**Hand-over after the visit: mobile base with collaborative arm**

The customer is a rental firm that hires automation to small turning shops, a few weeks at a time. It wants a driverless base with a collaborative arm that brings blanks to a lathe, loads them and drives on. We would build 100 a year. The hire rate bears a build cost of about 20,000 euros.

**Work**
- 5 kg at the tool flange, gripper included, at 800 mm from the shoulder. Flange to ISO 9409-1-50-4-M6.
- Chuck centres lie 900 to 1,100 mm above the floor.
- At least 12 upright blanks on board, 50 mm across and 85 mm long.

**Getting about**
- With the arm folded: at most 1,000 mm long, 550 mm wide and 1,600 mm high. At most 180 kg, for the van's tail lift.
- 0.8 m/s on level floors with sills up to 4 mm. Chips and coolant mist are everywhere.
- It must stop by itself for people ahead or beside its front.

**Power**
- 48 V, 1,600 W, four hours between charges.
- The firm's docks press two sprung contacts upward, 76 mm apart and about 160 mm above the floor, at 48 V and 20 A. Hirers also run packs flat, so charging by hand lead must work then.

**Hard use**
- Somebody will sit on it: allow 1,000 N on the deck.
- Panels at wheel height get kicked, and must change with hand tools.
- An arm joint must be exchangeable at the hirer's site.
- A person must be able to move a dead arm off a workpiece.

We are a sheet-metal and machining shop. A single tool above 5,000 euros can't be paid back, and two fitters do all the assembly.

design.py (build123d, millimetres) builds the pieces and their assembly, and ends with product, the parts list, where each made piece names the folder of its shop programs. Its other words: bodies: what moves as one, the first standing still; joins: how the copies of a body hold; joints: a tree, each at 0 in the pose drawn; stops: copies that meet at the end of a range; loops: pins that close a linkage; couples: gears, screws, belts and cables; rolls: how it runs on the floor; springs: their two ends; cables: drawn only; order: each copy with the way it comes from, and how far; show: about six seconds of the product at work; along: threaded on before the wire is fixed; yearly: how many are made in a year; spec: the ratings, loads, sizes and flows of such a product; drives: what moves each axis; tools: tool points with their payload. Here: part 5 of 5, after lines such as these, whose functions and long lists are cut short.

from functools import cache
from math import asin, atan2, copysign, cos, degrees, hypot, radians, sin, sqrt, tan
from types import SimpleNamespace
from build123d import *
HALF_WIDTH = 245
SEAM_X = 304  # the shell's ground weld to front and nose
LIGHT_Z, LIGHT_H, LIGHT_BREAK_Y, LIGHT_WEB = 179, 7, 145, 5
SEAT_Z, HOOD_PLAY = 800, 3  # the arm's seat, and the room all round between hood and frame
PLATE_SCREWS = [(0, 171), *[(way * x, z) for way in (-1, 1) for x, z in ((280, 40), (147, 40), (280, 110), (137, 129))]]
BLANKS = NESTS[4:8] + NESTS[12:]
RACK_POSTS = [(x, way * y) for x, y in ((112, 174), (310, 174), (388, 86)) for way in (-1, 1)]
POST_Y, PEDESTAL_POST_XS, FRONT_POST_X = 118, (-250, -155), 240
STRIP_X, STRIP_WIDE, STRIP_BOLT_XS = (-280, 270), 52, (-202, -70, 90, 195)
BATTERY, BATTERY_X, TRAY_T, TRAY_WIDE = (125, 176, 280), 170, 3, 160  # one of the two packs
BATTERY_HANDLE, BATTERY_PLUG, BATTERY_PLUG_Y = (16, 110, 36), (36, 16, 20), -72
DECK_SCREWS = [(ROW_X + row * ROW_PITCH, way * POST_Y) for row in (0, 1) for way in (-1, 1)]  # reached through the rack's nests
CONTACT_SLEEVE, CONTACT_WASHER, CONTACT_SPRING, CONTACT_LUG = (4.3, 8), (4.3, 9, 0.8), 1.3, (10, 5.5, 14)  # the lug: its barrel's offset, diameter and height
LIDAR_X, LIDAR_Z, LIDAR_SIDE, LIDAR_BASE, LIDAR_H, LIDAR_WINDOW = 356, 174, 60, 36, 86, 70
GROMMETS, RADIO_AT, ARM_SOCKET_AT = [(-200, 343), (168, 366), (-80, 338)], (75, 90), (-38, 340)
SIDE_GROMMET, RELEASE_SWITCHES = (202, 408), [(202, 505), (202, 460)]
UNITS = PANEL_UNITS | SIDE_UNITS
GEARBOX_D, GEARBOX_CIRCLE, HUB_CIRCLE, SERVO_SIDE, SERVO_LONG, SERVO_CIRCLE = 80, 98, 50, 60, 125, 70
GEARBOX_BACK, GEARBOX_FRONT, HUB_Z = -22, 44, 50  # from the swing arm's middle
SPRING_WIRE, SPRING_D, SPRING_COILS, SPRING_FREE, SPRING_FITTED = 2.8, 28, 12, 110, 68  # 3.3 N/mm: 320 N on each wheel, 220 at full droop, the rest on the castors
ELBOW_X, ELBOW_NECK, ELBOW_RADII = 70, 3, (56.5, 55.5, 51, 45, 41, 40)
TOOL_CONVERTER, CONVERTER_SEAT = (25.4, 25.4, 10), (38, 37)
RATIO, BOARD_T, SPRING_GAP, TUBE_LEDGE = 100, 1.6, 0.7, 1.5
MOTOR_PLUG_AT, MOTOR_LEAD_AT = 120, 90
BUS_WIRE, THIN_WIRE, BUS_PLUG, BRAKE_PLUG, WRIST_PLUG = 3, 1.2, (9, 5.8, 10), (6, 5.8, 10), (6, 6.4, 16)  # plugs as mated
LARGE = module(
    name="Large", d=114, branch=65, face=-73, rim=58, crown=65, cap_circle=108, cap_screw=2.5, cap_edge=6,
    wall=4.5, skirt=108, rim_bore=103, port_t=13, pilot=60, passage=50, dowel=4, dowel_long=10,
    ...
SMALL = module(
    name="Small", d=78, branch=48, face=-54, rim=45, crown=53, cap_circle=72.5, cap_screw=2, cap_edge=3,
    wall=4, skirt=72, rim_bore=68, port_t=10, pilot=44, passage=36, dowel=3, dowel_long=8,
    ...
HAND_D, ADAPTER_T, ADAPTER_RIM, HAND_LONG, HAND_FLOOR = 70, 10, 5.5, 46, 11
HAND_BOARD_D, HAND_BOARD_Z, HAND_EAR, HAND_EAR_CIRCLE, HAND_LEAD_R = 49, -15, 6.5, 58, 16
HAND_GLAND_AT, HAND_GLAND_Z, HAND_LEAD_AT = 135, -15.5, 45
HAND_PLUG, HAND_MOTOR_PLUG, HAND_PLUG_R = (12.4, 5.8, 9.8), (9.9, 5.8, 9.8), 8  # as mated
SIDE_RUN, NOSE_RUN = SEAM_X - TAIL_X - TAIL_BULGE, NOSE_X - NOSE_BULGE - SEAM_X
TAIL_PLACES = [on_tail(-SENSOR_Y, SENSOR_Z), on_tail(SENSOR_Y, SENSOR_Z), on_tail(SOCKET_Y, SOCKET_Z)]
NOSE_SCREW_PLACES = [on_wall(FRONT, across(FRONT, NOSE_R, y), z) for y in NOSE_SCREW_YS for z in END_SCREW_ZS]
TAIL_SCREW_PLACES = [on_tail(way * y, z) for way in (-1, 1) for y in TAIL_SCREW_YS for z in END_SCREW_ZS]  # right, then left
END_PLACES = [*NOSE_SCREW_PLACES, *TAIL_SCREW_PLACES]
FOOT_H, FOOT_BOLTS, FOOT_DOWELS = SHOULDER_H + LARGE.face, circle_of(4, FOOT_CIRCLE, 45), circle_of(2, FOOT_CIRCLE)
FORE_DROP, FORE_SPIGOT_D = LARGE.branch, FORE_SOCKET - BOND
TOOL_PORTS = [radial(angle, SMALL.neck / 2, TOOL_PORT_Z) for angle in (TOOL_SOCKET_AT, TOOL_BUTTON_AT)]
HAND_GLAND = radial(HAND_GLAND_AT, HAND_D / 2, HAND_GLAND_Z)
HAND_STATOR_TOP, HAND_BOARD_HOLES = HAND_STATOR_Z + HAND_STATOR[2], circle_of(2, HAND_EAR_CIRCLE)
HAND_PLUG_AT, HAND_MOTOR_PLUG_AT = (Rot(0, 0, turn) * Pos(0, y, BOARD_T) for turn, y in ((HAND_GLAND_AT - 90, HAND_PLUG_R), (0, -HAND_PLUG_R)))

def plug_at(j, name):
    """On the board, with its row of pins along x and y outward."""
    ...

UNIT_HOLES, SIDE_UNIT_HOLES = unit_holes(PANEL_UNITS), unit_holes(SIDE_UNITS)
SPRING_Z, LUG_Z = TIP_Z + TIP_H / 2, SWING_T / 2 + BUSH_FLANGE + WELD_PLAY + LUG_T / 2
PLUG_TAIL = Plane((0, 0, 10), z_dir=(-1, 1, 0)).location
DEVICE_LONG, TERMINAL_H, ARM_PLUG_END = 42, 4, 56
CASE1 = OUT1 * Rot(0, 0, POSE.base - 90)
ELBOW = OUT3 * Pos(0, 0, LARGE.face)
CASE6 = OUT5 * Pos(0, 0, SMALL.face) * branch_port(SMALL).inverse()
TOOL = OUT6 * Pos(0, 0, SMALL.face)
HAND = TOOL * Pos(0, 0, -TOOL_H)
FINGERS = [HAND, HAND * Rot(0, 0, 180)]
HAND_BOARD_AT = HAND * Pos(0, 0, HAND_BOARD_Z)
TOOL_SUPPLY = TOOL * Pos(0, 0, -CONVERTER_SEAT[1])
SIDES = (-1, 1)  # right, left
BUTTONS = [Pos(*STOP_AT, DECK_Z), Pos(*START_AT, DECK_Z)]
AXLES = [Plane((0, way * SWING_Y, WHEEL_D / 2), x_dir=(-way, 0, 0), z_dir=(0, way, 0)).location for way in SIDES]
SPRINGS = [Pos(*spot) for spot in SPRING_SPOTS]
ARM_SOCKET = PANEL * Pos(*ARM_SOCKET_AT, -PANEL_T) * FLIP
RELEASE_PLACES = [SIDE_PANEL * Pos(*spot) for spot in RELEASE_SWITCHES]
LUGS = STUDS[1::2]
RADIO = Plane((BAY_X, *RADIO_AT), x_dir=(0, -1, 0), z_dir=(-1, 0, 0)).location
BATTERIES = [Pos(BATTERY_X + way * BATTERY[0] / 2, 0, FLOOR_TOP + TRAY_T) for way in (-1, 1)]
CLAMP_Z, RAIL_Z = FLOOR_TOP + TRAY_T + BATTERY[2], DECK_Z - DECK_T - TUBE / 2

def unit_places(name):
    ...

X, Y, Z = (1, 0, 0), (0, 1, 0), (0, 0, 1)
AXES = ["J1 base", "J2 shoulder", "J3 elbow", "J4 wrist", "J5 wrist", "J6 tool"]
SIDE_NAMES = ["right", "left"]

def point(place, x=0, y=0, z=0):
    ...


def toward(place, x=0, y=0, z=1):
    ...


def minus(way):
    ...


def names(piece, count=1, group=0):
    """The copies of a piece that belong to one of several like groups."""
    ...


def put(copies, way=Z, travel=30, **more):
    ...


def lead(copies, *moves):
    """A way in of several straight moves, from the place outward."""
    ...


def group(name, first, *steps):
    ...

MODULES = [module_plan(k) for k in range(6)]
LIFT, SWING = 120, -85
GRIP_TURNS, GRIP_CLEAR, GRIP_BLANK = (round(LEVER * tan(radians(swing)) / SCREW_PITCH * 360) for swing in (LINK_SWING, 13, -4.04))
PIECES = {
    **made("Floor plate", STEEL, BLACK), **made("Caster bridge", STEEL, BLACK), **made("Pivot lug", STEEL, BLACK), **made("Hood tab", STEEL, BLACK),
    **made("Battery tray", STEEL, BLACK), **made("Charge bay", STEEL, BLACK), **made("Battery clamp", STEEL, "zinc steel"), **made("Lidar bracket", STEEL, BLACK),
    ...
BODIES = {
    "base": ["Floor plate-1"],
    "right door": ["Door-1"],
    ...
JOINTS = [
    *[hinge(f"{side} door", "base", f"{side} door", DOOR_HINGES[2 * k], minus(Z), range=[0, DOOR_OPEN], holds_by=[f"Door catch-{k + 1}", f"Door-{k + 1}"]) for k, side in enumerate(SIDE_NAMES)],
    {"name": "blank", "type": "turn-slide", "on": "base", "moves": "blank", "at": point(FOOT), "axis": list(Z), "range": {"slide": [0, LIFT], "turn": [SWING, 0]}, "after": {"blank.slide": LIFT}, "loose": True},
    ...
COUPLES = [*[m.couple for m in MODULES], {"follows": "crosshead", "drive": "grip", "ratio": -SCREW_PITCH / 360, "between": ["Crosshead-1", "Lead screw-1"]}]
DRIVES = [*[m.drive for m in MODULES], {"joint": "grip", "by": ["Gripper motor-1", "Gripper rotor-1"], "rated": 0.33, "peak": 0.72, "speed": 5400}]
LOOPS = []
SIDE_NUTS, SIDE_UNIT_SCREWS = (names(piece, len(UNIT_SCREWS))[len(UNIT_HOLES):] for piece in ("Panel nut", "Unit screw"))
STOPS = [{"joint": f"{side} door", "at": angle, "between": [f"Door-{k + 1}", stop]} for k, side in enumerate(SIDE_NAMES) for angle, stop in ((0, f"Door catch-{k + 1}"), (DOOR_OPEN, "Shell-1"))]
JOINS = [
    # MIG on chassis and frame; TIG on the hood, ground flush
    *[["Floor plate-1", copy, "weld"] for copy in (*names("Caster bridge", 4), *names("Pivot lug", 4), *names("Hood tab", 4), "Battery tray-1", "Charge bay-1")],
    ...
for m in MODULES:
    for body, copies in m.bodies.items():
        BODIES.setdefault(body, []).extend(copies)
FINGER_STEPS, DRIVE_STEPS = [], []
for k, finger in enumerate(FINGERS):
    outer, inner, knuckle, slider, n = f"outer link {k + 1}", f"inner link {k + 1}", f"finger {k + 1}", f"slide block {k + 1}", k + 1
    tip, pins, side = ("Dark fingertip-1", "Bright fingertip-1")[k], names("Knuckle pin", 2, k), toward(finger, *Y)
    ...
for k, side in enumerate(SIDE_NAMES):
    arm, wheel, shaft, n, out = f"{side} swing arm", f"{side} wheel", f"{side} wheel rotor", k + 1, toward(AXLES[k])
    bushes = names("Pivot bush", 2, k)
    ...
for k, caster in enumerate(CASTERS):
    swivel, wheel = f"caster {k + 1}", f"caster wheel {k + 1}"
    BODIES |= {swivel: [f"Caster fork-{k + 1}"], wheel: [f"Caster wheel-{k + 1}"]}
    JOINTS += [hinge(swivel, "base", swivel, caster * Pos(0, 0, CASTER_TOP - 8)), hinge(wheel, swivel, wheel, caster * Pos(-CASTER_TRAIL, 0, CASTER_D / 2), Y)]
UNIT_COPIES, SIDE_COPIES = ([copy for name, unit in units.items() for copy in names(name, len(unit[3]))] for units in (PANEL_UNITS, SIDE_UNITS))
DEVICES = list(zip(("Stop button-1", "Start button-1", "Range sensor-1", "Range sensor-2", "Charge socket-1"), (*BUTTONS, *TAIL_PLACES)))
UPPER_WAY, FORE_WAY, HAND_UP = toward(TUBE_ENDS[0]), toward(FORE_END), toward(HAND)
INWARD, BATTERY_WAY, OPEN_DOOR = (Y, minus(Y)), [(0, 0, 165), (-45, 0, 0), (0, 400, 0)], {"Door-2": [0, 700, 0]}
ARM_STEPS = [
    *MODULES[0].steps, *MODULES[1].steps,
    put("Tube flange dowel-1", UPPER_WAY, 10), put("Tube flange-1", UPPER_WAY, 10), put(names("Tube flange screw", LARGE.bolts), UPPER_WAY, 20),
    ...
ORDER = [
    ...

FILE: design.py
    *[step for k, way in enumerate(SIDES) for step in (lead(names("Frame screw", len(STRIP_BOLT_XS), k), (0, 0, 70), (0, 150 * way, 0)), lead(f"Clamp rod-{k + 1}", (0, 0, 60), (0, 150 * way, 0)))],
    *DRIVE_STEPS,
    group("dock", "Dock block-1", put(names("Contact sleeve", 4), Z, 35), put(names("Dock contact", 2), minus(Z)), put(names("Contact screw", 4), minus(Z), 50),
          put(names("Contact lug", 2)), *[put(names(f"Contact {piece}", 4)) for piece in ("washer", "spring washer", "nut")],
          put("Dock cover-1", minus(X)), put(names("Dock cover screw", 3), minus(X))),
    put("@dock", minus(X), 60), put(names("Dock screw", 2), X, 20), put("Radio-1", minus(X), 60), put(names("Radio screw", 2), minus(X), 60),
    group("panel", "Panel-1", put(names("Grommet", len(GROMMETS)), minus(Y), 10), put(names("Panel nut", len(UNIT_HOLES)), Y, 10), put("Arm socket-1", Y, 50), put("Locking ring-8", minus(Y), 45),
          put(UNIT_COPIES, minus(Y)), put(names("Unit screw", len(UNIT_HOLES)), minus(Y), 70)),
    put("@panel", minus(Y), 120), put(names("Panel screw", 4), minus(Y)),
    group("side panel", "Side panel-1", put("Grommet-4", Y, 10), put(SIDE_NUTS, minus(Y), 10), put(["Release button-1", "Joint selector-1"], Y, 50), put(["Locking ring-6", "Locking ring-7"], minus(Y), 45),
          put(SIDE_COPIES, Y), put(SIDE_UNIT_SCREWS, Y, 70)),
    put("@side panel", Y, 120), put(names("Panel screw", 4, 1), Y),
    put("Arm plate-1"), put(names("Arm plate screw", 4)),
    group("deck", "Deck-1", put(names("Deck nut", len(RACK_POSTS)), minus(Z), 10)),
    group("hood", "Shell-1", *[put(names("Clinch nut", len(PLATE_SCREWS), k), way, 10) for k, way in enumerate(INWARD)],
          put("Slot wall-1", X, 130), put("Slot plate-1", X, 130), put("Slot plate-2", Z, 340), put(["Nose-1", "Front-1"], X, 120), put("@deck"),
          put("Pedestal wall-1"), put("Pedestal slope-1", minus(X), 110), put("Pedestal top-1"),
          *[put([*names("Hinge block", 2, k), f"Catch bracket-{k + 1}"], way) for k, way in enumerate(INWARD)],
          put("Light strip-1", minus(Z), 170), put("Filter mat-1", minus(X), 10),
          *[put(f"{end} nut-{k + 1}", minus(toward(place)), 10) for end, places in (("Nose", NOSE_SCREW_PLACES), ("Tail", TAIL_SCREW_PLACES)) for k, place in enumerate(places)],
          *[step for k, (copy, place) in enumerate(DEVICES) for step in (put(copy, toward(place), 50), put(f"Locking ring-{k + 1}", minus(toward(place)), 45))],
          put("Cup-1"), lead(names("Cup screw", 3), (0, 0, -30), (-150, -100, 0), (0, 0, -560)),
          *[step for k, way in enumerate(INWARD) for step in (put(f"Door catch-{k + 1}", minus(way)), put(f"Catch screw-{k + 1}", way, 15))],
          *[step for k, (way, (low, high)) in enumerate(zip(INWARD, ((1, 2), (4, 3))))
            for step in (put(f"Hinge washer-{k + 1}", Z, 10), put(f"Door-{k + 1}", minus(way)), put(f"Hinge pin-{low}", Z, 20), put(f"Hinge pin-{high}", minus(Z), 20))]),
    put("@hood", Z, 800), put(names("Deck screw", len(DECK_SCREWS))),
    group("lidar", "Lidar bracket-1", put(["Lidar base-1", "Lidar head-1"]), put(names("Lidar screw", 2), minus(Z), 15)),
    put("@lidar", minus(Z), 240), put(names("Bracket screw", 2), minus(Z), 15),
    *[step | {"aside": OPEN_DOOR} for step in (
        lead("Battery-2", (-BATTERY[0], 0, 0), *BATTERY_WAY), lead("Battery-1", *BATTERY_WAY),
        *[lead(copies, (0, 0, 65), (-60, 0, 0), (0, 450, 0)) for copies in ("Battery clamp-1", names("Clamp nut", 2))])],
    put(names("Hood spacer", 4), minus(Z), 25),
    *[step for k, way in enumerate((minus(Y), Y)) for step in (put(names("Hood screw", 2, k), way), put(f"Side plate-{k + 1}", way), put(names("Side plate screw", len(PLATE_SCREWS), k), way))],
    put("Nose plate-1", X, 120), put(["Right tail plate-1", "Left tail plate-1"], minus(X), 80),
    *[put(f"End plate screw-{k + 1}", toward(place), 15) for k, place in enumerate(END_PLACES)],
    put("Rack plate-1", Z, 150), put(names("Rack post", len(RACK_POSTS))), put("Rack plate-2", Z, 120), put(names("Rack screw", len(RACK_POSTS)), Z, 60),
    group("arm", "Foot-1", *ARM_STEPS),
    put(names("Foot dowel", 2)), put("@arm", Z, 30), *[lead(f"Foot screw-{k + 1}", (0, 0, 35), (8 * x, 8 * y, 0)) for k, (x, y) in enumerate(FOOT_BOLTS)],
    put("Arm plug-1", Y, 400, aside=OPEN_DOOR),
    group("adapter", "Adapter-1", put("Adapter dowel-1", HAND_UP, 15)),
    put("@adapter", minus(HAND_UP), 15), put(names("Adapter screw", 4), minus(HAND_UP), 20),
    group("gripper", "Gripper body-1", put(names("Cheek", 2), minus(HAND_UP)), put(names("Cheek screw", 4), HAND_UP, 50), put("Gripper motor-1", HAND_UP, 30),
          put(["Thrust bearing inner-1", "Thrust bearing outer-1"], HAND_UP, 40), put("Gripper gland-1", toward(HAND * HAND_GLAND), 12),
          group("spindle", "Lead screw-1", put("Gripper rotor-1", minus(HAND_UP), 60), put("Sensor magnet-1", HAND_UP, 10)), put("@spindle", HAND_UP, 80),
          group("gripper board", "Gripper board-1", put(["Gripper plug-1", "Gripper motor plug-1"], HAND_UP, 10)), put("@gripper board", HAND_UP, 15), put(names("Gripper board screw", 2), HAND_UP, 15),
          group("crosshead", "Crosshead-1", put(names("Slide block", 2), HAND_UP, 15), put(names("Crosshead pin", 2), toward(HAND, *Y), 25)), put("@crosshead", minus(HAND_UP), 40),
          put(["Screw bearing inner-1", "Screw bearing outer-1"], minus(HAND_UP), 20), put("Bearing block-1", minus(HAND_UP), 20),
          *[put(f"Block screw-{k + 1}", toward(finger, 0, -1, 0), 15) for k, finger in enumerate(FINGERS)], *FINGER_STEPS),
    put("@gripper", minus(HAND_UP), 15), put(names("Gripper screw", 4), minus(HAND_UP), 45),
    put(names("Blank", len(BLANKS)), Z, 60),
]


def stops(body, place, *rows):
    """Points of a cable's way, each with its direction."""
    return [[body, point(place, *at), toward(place, *way)] for at, way in rows]


def backward(run):
    return [[body, at, minus(way)] for body, at, way in run[::-1]]


def cable(d, finish, *runs):
    return {"d": d, "finish": finish, "through": [stop for run in runs for stop in run]}


def arch(body, place, start, end, high, d):
    """A wire that rises at start, bends over, and comes down at end into a plug whose top is at high."""
    bend, way = 3.1 * d, (Vector(*end) - Vector(*start)).normalized()
    over = [(tuple(Vector(*spot, high + bend) + way * shift), tuple(way)) for spot, shift in ((start, bend), (end, -bend))]
    return stops(body, place, ((*start, high), Z), *over, ((*end, high), minus(Z)))


def into_plug(m, start, plug, pin, d):
    """From a spot on the board's plan into one of its plugs; pin runs from -1 to 1 along the row."""
    wide, _, high = m.j.plugs[plug][0]
    return arch(m.housing_body, m.case, start, point(plug_at(m.j, plug), pin * wide / 4)[:2], m.j.board_top + high, d)


PLUS, MINUS, BUS = range(3)  # the arm's three leads
TUBE_SPOTS, POWER_PINS, BUS_Y, COIL_Y = [(-0.9, -2.4), (-2.6, -0.6), (-1.2, 2.3)], (-1, 1), -1.8, -4.3


def lead_y(j, core):
    """Where a lead lies across the board's notch and the side branch."""
    return BUS_Y if core == BUS else 0.1 + j.wire / 2 + (core == PLUS) * j.lane


def tube_run(m, core, d, power="tube power"):
    """Up the wire tube, in which the three leads twist, and over the cable plate into the board."""
    spot = TUBE_SPOTS[core]
    return stops(m.output_body, m.case, ((*spot, m.j.tail_z - 20), Z)) + into_plug(m, spot, *(("tube bus", 0) if core == BUS else (power, POWER_PINS[core])), d)


def branch_run(m, core, d):
    """From the board down its notch, past brake and carrier, to the middle of the side branch."""
    j, y = m.j, lead_y(m.j, core)
    down = stops(m.housing_body, m.case, ((j.lead_r, y, j.back + 13), minus(Z)), ((j.lead_r + 7, y, j.back + 1.5), (1, 0, -1)), ((j.branch, y, 0), X))
    return backward(into_plug(m, (j.lead_r, y), *(("branch bus", 0) if core == BUS else ("branch power", POWER_PINS[core])), d)) + down


def module_cables(m):
    j, notch = m.j, m.case * Rot(0, 0, MOTOR_LEAD_AT)
    phases = [cable(j.wire, ORANGE, stops(m.housing_body, notch, ((j.stator[0] / 2 - 2, y, j.stator_top), (0.45, 0, 1)), ((j.lead_r, y, j.board_z - 4), Z)),
                    into_plug(m, point(Rot(0, 0, MOTOR_LEAD_AT), j.lead_r, y)[:2], "motor", -y / j.lane, j.wire)) for y in (-j.lane, 0, j.lane)]
    coil = stops(m.housing_body, m.case, ((sqrt(j.brake[0] ** 2 / 4 - COIL_Y**2), COIL_Y, j.back + 3), (1, 0, 1)), ((j.lead_r, COIL_Y, j.board_z - 4), Z))
    return [*phases, cable(THIN_WIRE, GREY, coil, into_plug(m, (j.lead_r, COIL_Y), "brake", 0, THIN_WIRE))]


def hand_cable(finish, start, angle, lane, plug, size, pin):
    """Up a notch of the gripper's board, and over into a plug."""
    spot = point(Rot(0, 0, angle), HAND_LEAD_R, lane)[:2]
    return cable(THIN_WIRE, finish, start, arch("hand", HAND_BOARD_AT, spot, point(plug, pin)[:2], BOARD_T + size[2], THIN_WIRE))


WIRING_Y = 216  # the planes of both panels' wires, behind the doors


def base_run(*rows):
    return stops("base", Location(), *rows)


def terminal(name, end, offset=0, copy=0):
    _, high, deep, _ = UNITS[name]
    return point(unit_places(name)[copy], offset, end * (high / 2 - 8), deep + TERMINAL_H)


def leaving(start, aim):
    """Out of a terminal, and along the wiring plane toward (x, z)."""
    way, side = Vector(aim[0] - start[0], 0, aim[1] - start[2]).normalized(), copysign(1, start[1])
    return base_run((start, (0, side, 0)), ((start[0] + 16 * way.X, side * WIRING_Y, start[2] + 16 * way.Z), tuple(way)))


def jumper(d, finish, a, b):
    return cable(d, finish, leaving(a, b[::2]), backward(leaving(b, a[::2])))


def toward_panel(start, x, z, depth):
    """From a terminal along the wiring plane, and in at (x, z) until it is depth from the robot's middle."""
    way, side = Vector(x - start[0], 0, z - start[2]).normalized(), copysign(1, start[1])
    inward = [((x, side * y, z), (0, -side, 0)) for y in (195, depth)]
    return leaving(start, (x, z)) + base_run(((x - 18 * way.X, side * WIRING_Y, z - 18 * way.Z), tuple(way)), *inward)


def through_grommet(start, k, dx, dz):
    return toward_panel(start, GROMMETS[k][0] + dx, GROMMETS[k][1] + dz, POST_Y + 8)


def through_side(start, dx, dz):
    return toward_panel(start, dx - SIDE_GROMMET[0], SIDE_GROMMET[1] + dz, POST_Y + 8)


def charge_run(start, dx, dz):
    """From a terminal through the panel and toward the tail."""
    return through_grommet(start, 2, dx, dz) + base_run(((-130, 2 * dx - 70, 335 + dz), minus(X)))


def radio_cable(start, lane):
    end = stops("base", RADIO, ((6 * lane, 50, 34), (0, -1, 0)), ((6 * lane, 22, 40), (0, -1, 0)), ((6 * lane, 10, UNITS["Radio"][2] + TERMINAL_H), minus(Z)))
    return cable(3, GREY, through_grommet(start, 0, 7 * lane, 0), base_run(((-280, 70, 280 + 4 * lane), (-1, 0.2, -1))), stops("base", RADIO, ((6 * lane, 115, 24), (0, -1, 0))), end)


def to_pack(k, pole):
    return stops("base", BATTERIES[k], ((pole * BATTERY_PLUG[0] / 4, BATTERY_PLUG_Y, BATTERY[2] + BATTERY_PLUG[2]), minus(Z)))


def arm_cables(core, finish):
    """The 48 V pair ends at the tool's converter, the bus at the tool socket. All three part at the arm's plug."""
    j1, j2, j3, j4, j5, j6 = MODULES
    thick, thin = (BUS_WIRE, BUS_WIRE) if core == BUS else (LARGE.wire, SMALL.wire)
    pin, y = 4 * (core - 1), lead_y(SMALL, core)
    feed = toward_panel(terminal("Arm controller", -1, 3 * pin), *point(ARM_SOCKET, pin, 0, -DEVICE_LONG)[::2], -point(ARM_SOCKET, z=-DEVICE_LONG)[1])
    x, dy, _ = point(CASE1, *TUBE_SPOTS[core])
    riser = stops("base", ARM_SOCKET, ((pin, 0, ARM_PLUG_END), Z)) + base_run(((-110, pin - 25, 380), (-1, 0.3, 0.5)), ((x, dy, 490), Z), ((x, dy, SEAT_Z + FOOT_H), Z))
    bend = stops("forearm", ELBOW, ((0, y, -15), minus(Z)), ((ELBOW_X, y, -FORE_DROP), X))
    socket = stops("hand", TOOL * TOOL_PORTS[0], ((-2, 0, -26), Z), ((-2, 0, -12), Z))
    spot = point(TOOL.inverse() * CASE6, *TUBE_SPOTS[core])[:2]
    tool = stops("hand", TOOL, ((*spot, -6), minus(Z))) + (socket if core == BUS else stops("hand", TOOL_SUPPLY, ((5, 5 * POWER_PINS[core], TOOL_CONVERTER[2]), minus(Z))))
    return [cable(thick, finish, feed),
            cable(thick, finish, riser, tube_run(j1, core, thick)),
            cable(thick, finish, branch_run(j1, core, thick), tube_run(j2, core, thick)),
            cable(thick, finish, branch_run(j2, core, thick), backward(branch_run(j3, core, thick))),
            cable(thin, finish, backward(tube_run(j3, core, thin, "wrist outlet")), bend, backward(branch_run(j4, core, thin))),
            cable(thin, finish, backward(tube_run(j4, core, thin)), backward(branch_run(j5, core, thin))),
            cable(thin, finish, backward(tube_run(j5, core, thin)), backward(branch_run(j6, core, thin))),
            cable(thin, finish, backward(tube_run(j6, core, thin)), tool)]


def servo_cable(k, lane):
    start, plug = terminal("Wheel driver", -1, 8 + 5 * lane, k), point(AXLES[k], 6 * lane, SERVO_SIDE / 2 + 10, GEARBOX_BACK + 30 - SERVO_LONG)
    under = base_run(((start[0], -190, 170 + 4 * lane), Y), ((start[0], -100, 170 + 4 * lane), Y), ((-60, plug[1], 175 + 4 * lane), X))
    return cable(5, ORANGE if lane > 0 else GREEN, leaving(start, (start[0], 0)), under, stops(f"{SIDE_NAMES[k]} swing arm", Location(), (plug, minus(Z))))


def device_end(place):
    return stops("base", place, ((0, 0, -DEVICE_LONG - 12), Z), ((0, 0, -DEVICE_LONG), Z))


def lidar_cable(start, lane):
    z = LIDAR_Z + 12 + 4 * lane
    return cable(4, GREY, leaving(start, (185, 230)), base_run(((190, -205, z), X), ((310, -110, z), Y), ((310, -10, z), Y), ((LIDAR_X - LIDAR_SIDE / 2, 6, z), X)))


RED, DARK, GREY, ORANGE, YELLOW, GREEN = (f"{colour} rubber" for colour in ("red", "black", "grey", "orange", "yellow", "green"))
# Rails
#   48 V, 60 A: two packs in series, main fuse, isolator. It feeds the converter, and through two contactors in series the drives' rail.
#   48 V drives, 60 A peak: arm controller (15 A, 30 A peak) and the two wheel drivers (15 A each); each has a chopper and a fuse, and all return by the terminal block.
#     The arm's pair is 1.5 mm2 FEP wire behind the controller's 20 A fuse, by the arm's plug and XT30 plugs to the elbow.
#   48 V wrist, 7 A: from the fuse and the wrist outlet on the elbow's board, AWG 20 on 8 A Nano-Fit plugs to J4, J5, J6 and the tool's converter.
#   24 V, 10 A: converter to computer, radio, safety controller, lidar, range sensors, light strip, standby supply and the wheel drivers' logic.
#   24 V standby, 2 A: the arm controller's logic and the release button; its own battery lasts half an hour when the packs are flat or isolated.
#   24 V brakes: from the safety controller's delayed contacts to the wheel drivers (0.4 A each), and by the 2 A brake fuse, the arm controller and the bus cable to the six joints (1.5 A).
#   24 V tool, 2.5 A: from the converter in the tool flange to the tool socket, and by the outside loop to the gripper board and its motor.
#   Charging, 48 V 20 A: dock contacts by the charge relay, which the computer closes only on the dock; socket by the charge diode, which needs no supply,
#     so that flat packs are charged there. Both go on to the main fuse, and neither makes the other live.
# Each joint's motor (16 A peak; wrist 4 A) and brake plug into its own drive board, which also carries both encoders' readers.
# The bus cable is a torsion cable with four FEP cores of AWG 24: CAN high and low, the 24 V for the brakes, and the teach button's. Its terminator is in the lead after J6.
# Each wheel servo has a motor-and-brake cable and an encoder cable to its driver, which passes the encoder on to the speed monitor; a lever frees its brake, so that the robot can be pushed.
# Stops: three functions of the safety controller, each with its own inputs, outputs and reset
#   Lidar field: the instant outputs make arm controller and wheel drivers ramp down and hold, under power; work goes on by itself when the field is clear.
#   Stop button: the same ramp, and after 1 s the delayed contacts drop both contactors and the brakes' 24 V. Only the start button resets it.
#     That rail also enables every joint's gate drivers and the wheel drivers' torque, so no motor that still turns can keep a brake open.
#   Speed monitor: the wheels' encoders and the arm's standstill output show a ramp that fails, reversing over 0.15 m/s,
#     or turning on the spot over 0.07 m/s at the wheels; the delayed contacts then open at once.
# Release without drive power, behind the left door
#   While the release button is held, the standby supply feeds the brake fuse, through a contact of the safety controller that is shut only while the contactors are open.
#   The boards' logic runs from that rail, and the joint that the selector names opens its brake with its windings shorted, so that it yields slowly to a hand.
#   The gripper is opened with a 2 mm key in the end of its screw.
# The arm on this base
#   The far castors lift at 195 N m of roll, and the tyres slide at 80 N m of yaw. The controller therefore plans the arm, with its load, within 160 N m of roll,
#   60 N m at J1 and 1 m/s at the tool; 5 kg at full reach takes 135 N m at rest and 150 at that speed. The joints' 180 degrees a second are for the arm drawn in.
#   If the inertial sensor sees the base move while the arm works, the job waits until the lidar has placed the base again.
CABLES = [
    cable(5, RED, through_grommet(terminal("Main fuse", -1), 1, -4, 0), base_run(((135, -88, 372), (-1, 0.5, 0))), to_pack(0, -1)),
    cable(5, DARK, through_grommet(terminal("Terminal block", 1), 1, 4, 0), base_run(((205, -84, 372), (1, 0.4, 0))), to_pack(1, 1)),
    cable(5, RED, arch("base", Location(), *[point(BATTERIES[k], way * BATTERY_PLUG[0] / 4, BATTERY_PLUG_Y)[:2] for k, way in enumerate((1, -1))], CLAMP_Z + BATTERY_PLUG[2], 5)),
    jumper(5, RED, terminal("Main fuse", 1), terminal("Isolator", -1, 10)),
    jumper(5, RED, terminal("Isolator", 1, -10), terminal("Contactor", 1, 8, 1)),
    jumper(5, RED, terminal("Contactor", -1, 0, 1), terminal("Contactor", -1, 0, 0)),
    jumper(3, RED, terminal("Isolator", 1, 10), terminal("Converter", 1, 12)),
    jumper(4, RED, terminal("Contactor", 1, -8), terminal("Arm controller", -1, 90)),
    *[jumper(4, RED, terminal("Contactor", 1, 8 * k), terminal("Wheel driver", 1, 24, k)) for k in range(2)],
    jumper(4, DARK, terminal("Terminal block", 1, -5), terminal("Arm controller", -1, 105)),
    jumper(3, DARK, terminal("Terminal block", -1, 5), terminal("Converter", -1, 12)),
    *[jumper(4, DARK, terminal("Terminal block", -1, -5 * k), terminal("Wheel driver", -1, 26, k)) for k in range(2)],
    *[jumper(3, GREY, terminal("Converter", 1, -6 * k), terminal(name, -1, -6)) for k, name in enumerate(("Navigation computer", "Safety controller"))],
    cable(3, GREY, through_grommet(terminal("Converter", 1, 5), 0, -3, 4), backward(through_side(terminal("Standby supply", 1, 10), -5, 3))),
    cable(3, GREY, through_side(terminal("Standby supply", 1, -10), 0, 5), backward(through_grommet(terminal("Arm controller", -1, -30), 0, 3, 4))),
    cable(3, GREY, through_side(terminal("Standby supply", -1), 5, 3), base_run(((-197, 60, 450), Z)), device_end(RELEASE_PLACES[0] * Pos(-5, 0, 0))),
    cable(3, YELLOW, through_grommet(terminal("Safety controller", 1, -28), 0, 0, 0), device_end(RELEASE_PLACES[0] * Pos(5, 0, 0))),
    cable(3, GREY, through_grommet(terminal("Arm controller", -1, -20), 0, 0, 7), device_end(RELEASE_PLACES[1])),
    jumper(3, YELLOW, terminal("Safety controller", 1, 28), terminal("Brake fuse", -1)),
    jumper(3, YELLOW, terminal("Brake fuse", 1), terminal("Arm controller", -1, 115)),
    jumper(3, YELLOW, terminal("Safety controller", 1, -22), terminal("Arm controller", -1, 60)),
    *[jumper(3, GREEN, terminal("Safety controller", -1, -24 - 5 * k), terminal("Wheel driver", -1, -8, k)) for k in range(2)],
    *[jumper(3, YELLOW, terminal("Safety controller", -1, 6 * k), terminal("Contactor", 1, -14, k)) for k in range(2)],
    *[jumper(3, YELLOW, terminal("Safety controller", -1, -12 - 5 * k), terminal("Wheel driver", 1, 12, k)) for k in range(2)],
    jumper(3, YELLOW, terminal("Safety controller", 1, -14), terminal("Arm controller", -1, 75)),
    jumper(3, YELLOW, terminal("Safety controller", 1, 15), terminal("Navigation computer", -1, -60)),
    jumper(3, GREY, terminal("Navigation computer", 1, -40), terminal("Arm controller", 1, 90)),
    radio_cable(terminal("Converter", 1, -14), -1), radio_cable(terminal("Navigation computer", -1, -36), 1),

    *[jumper(2, GREY, terminal("Navigation computer", -1, 30 + 4 * lane), terminal("Charge relay", 1, 14 + 4 * lane)) for lane in SIDES],
    jumper(4, RED, terminal("Charge relay", -1, 15), terminal("Main fuse", 1, -6)),
    cable(4, RED, through_side(terminal("Charge diode", -1), 3, -4), backward(through_grommet(terminal("Main fuse", 1, 6), 2, 3, -3))),
    jumper(3, GREY, terminal("Navigation computer", -1, -50), terminal("Wheel driver", 1, 0, 1)),
    jumper(3, GREY, terminal("Wheel driver", 1, -20, 1), terminal("Wheel driver", 1, 0, 0)),
    *[cable(2.5, YELLOW, leaving(terminal("Safety controller", 1, 6 * k + 1.5 * lane), (-250, 450)), base_run(((-250, 2 * lane - WIRING_Y, 450 + 10 * k), (-1, 0, 0.6))), device_end(button * Pos(0, 4 * lane, 0)))
      for k, button in enumerate(BUTTONS) for lane in SIDES],
    *[cable(3, GREY, through_grommet(terminal("Navigation computer", -1, -20 - 8 * k), 0, 6 * k - 3, -4), base_run(((-250, 30 * way, 440), (-1, 0.3 * way, 0.6))), device_end(TAIL_PLACES[k])) for k, way in enumerate(SIDES)],
    lidar_cable(terminal("Safety controller", 1, -6), -1), lidar_cable(terminal("Navigation computer", -1, 55), 1),
    *[cable(2, finish, leaving(terminal("Converter", -1, 3 * lane - 12), (100, 210)), base_run(((110, -225, 206 + 1.5 * lane), X), ((200, -230, LIGHT_Z + 3 * lane), X), ((SEAM_X + NOSE_RUN + 2, 4 - HALF_WIDTH, LIGHT_Z + 3 * lane), X)))
      for lane, finish in zip(SIDES, (RED, DARK))],
    *[servo_cable(k, lane) for k in range(2) for lane in SIDES],
    *[cable(4, finish, charge_run(start, -3, 6 * k - 3), base_run(((-255, 40 * k - 55, 280), (-1, 0, -1))), stops("base", LUGS[k], ((CONTACT_LUG[0], 0, CONTACT_LUG[2]), minus(Z))))
      for k, (finish, start) in enumerate(((RED, terminal("Charge relay", -1, -15)), (DARK, terminal("Terminal block", 1, -3))))],
    *[cable(4, finish, run, base_run(((-235, 6 * k - 62, 320), minus(X)), ((-290 - 5 * k, -80, 280), (0, -0.7, -0.7)), ((-292 - 5 * k, -165, 140), minus(Z))), device_end(TAIL_PLACES[2] * Pos(0, 8 * k - 4, 0)))
      for k, (finish, run) in enumerate(((RED, through_side(terminal("Charge diode", 1), -3, -4)), (DARK, charge_run(terminal("Terminal block", 1, 3), 3, 3))))],
    *arm_cables(PLUS, RED), *arm_cables(MINUS, DARK), *arm_cables(BUS, GREY),
    *[wire for m in MODULES for wire in module_cables(m)],
    *[cable(1, GREY, *[stops("hand", TOOL * spot, ((-3, 1.5 * lane, -12), way)) for spot, way in zip(TOOL_PORTS, (minus(Z), Z))]) for lane in SIDES],
    *[cable(THIN_WIRE, finish, stops("hand", TOOL * TOOL_PORTS[0], ((3, 2 * lane, -32), minus(X)), ((-1, 2 * lane, -28), Z), ((0, 2 * lane, -12), Z))) for lane, finish in zip(SIDES, (RED, DARK))],
    cable(4.5, DARK, stops("hand", TOOL * TOOL_PORTS[0] * PLUG_TAIL, ((0, 0, 30), Z)),
          stops("hand", HAND, ((-63, -61, 57), (-1, -0.3, -0.2)), ((-93, -43, 32), (-0.2, 0.9, -0.4)), ((-74, 36, 4), (0.6, 0.7, -0.4))), stops("hand", HAND * HAND_GLAND, ((0, 0, 5), minus(Z)))),
    *[hand_cable(finish, stops("hand", HAND * HAND_GLAND, ((0, 1.1 * pin, -8), minus(Z)), ((0, 1.2 * pin, HAND_LEAD_R + 5 - HAND_D / 2), minus(Z)), ((-5, 1.2 * pin, HAND_LEAD_R - HAND_D / 2), minus(X))),
                 HAND_GLAND_AT, 1.2 * pin, HAND_PLUG_AT, HAND_PLUG, -2.5 * pin) for pin, finish in zip((-1.5, -0.5, 0.5, 1.5), (RED, DARK, GREY, GREY))],
    *[hand_cable(ORANGE, stops("hand", HAND * Rot(0, 0, HAND_LEAD_AT), ((HAND_LEAD_R + 0.6, 1.3 * pin, HAND_STATOR_TOP), Z)), HAND_LEAD_AT, 1.3 * pin, HAND_MOTOR_PLUG_AT, HAND_MOTOR_PLUG, -2.5 * pin) for pin in (-1, 0, 1)],
]

LIFT_POSES = [dict(zip(AXES, (-10.8, shoulder, elbow, shoulder + elbow, 0, 18))) for shoulder, elbow in ((-68.85, 8.95), (-63.85, 8.95), (-59.1, 9.55), (-54.75, 10.7))]
AT_BLANK, OVER_BLANK = LIFT_POSES[0], LIFT_POSES[-1]

product = {
    "name": "Mobile base with collaborative arm",
    "yearly": 100,
    "pieces": PIECES,
    "bodies": BODIES,
    "joins": JOINS,
    "joints": JOINTS,
    "stops": STOPS,
    "loops": LOOPS,
    "couples": COUPLES,
    "drives": DRIVES,
    "tools": [{"on": "Tool flange-1", "at": point(HAND), "payload_kg": 5}],
    "springs": [{"copy": f"Spring-{k + 1}", "from": [f"{side} swing arm", point(SPRINGS[k], z=SPRING_Z)], "to": ["base", point(SPRINGS[k], z=SPRING_Z + SPRING_FITTED)]} for k, side in enumerate(SIDE_NAMES)],
    "rolls": {"along": list(X), "wheels": [*[[f"{side} wheel", f"Tyre-{k + 1}"] for k, side in enumerate(SIDE_NAMES)], *[[f"caster wheel {k}", f"Caster wheel-{k}"] for k in range(1, 5)]]},
    "cables": CABLES,
    "order": ORDER,
    "show": [
        {"move": {"roll": 400, "J5 wrist": 60, "J6 tool": 180, "grip": GRIP_TURNS}, "seconds": 1.4},
        {"move": {**OVER_BLANK, "grip": GRIP_CLEAR}, "seconds": 1.3},
        {"move": AT_BLANK, "seconds": 0.7},
        {"move": {"grip": GRIP_BLANK}, "seconds": 0.4},
        *[{"move": {**LIFT_POSES[k], "blank.slide": LIFT * k / 3}, "seconds": 0.25, "steady": True} for k in (1, 2, 3)],
        {"move": {"J1 base": OVER_BLANK["J1 base"] + SWING, "blank.turn": SWING}, "seconds": 1.5},
    ],
    "spec": {"grams": 167000, "size": [870, 498, 1379], "volts": 48, "watts": 1600},
}
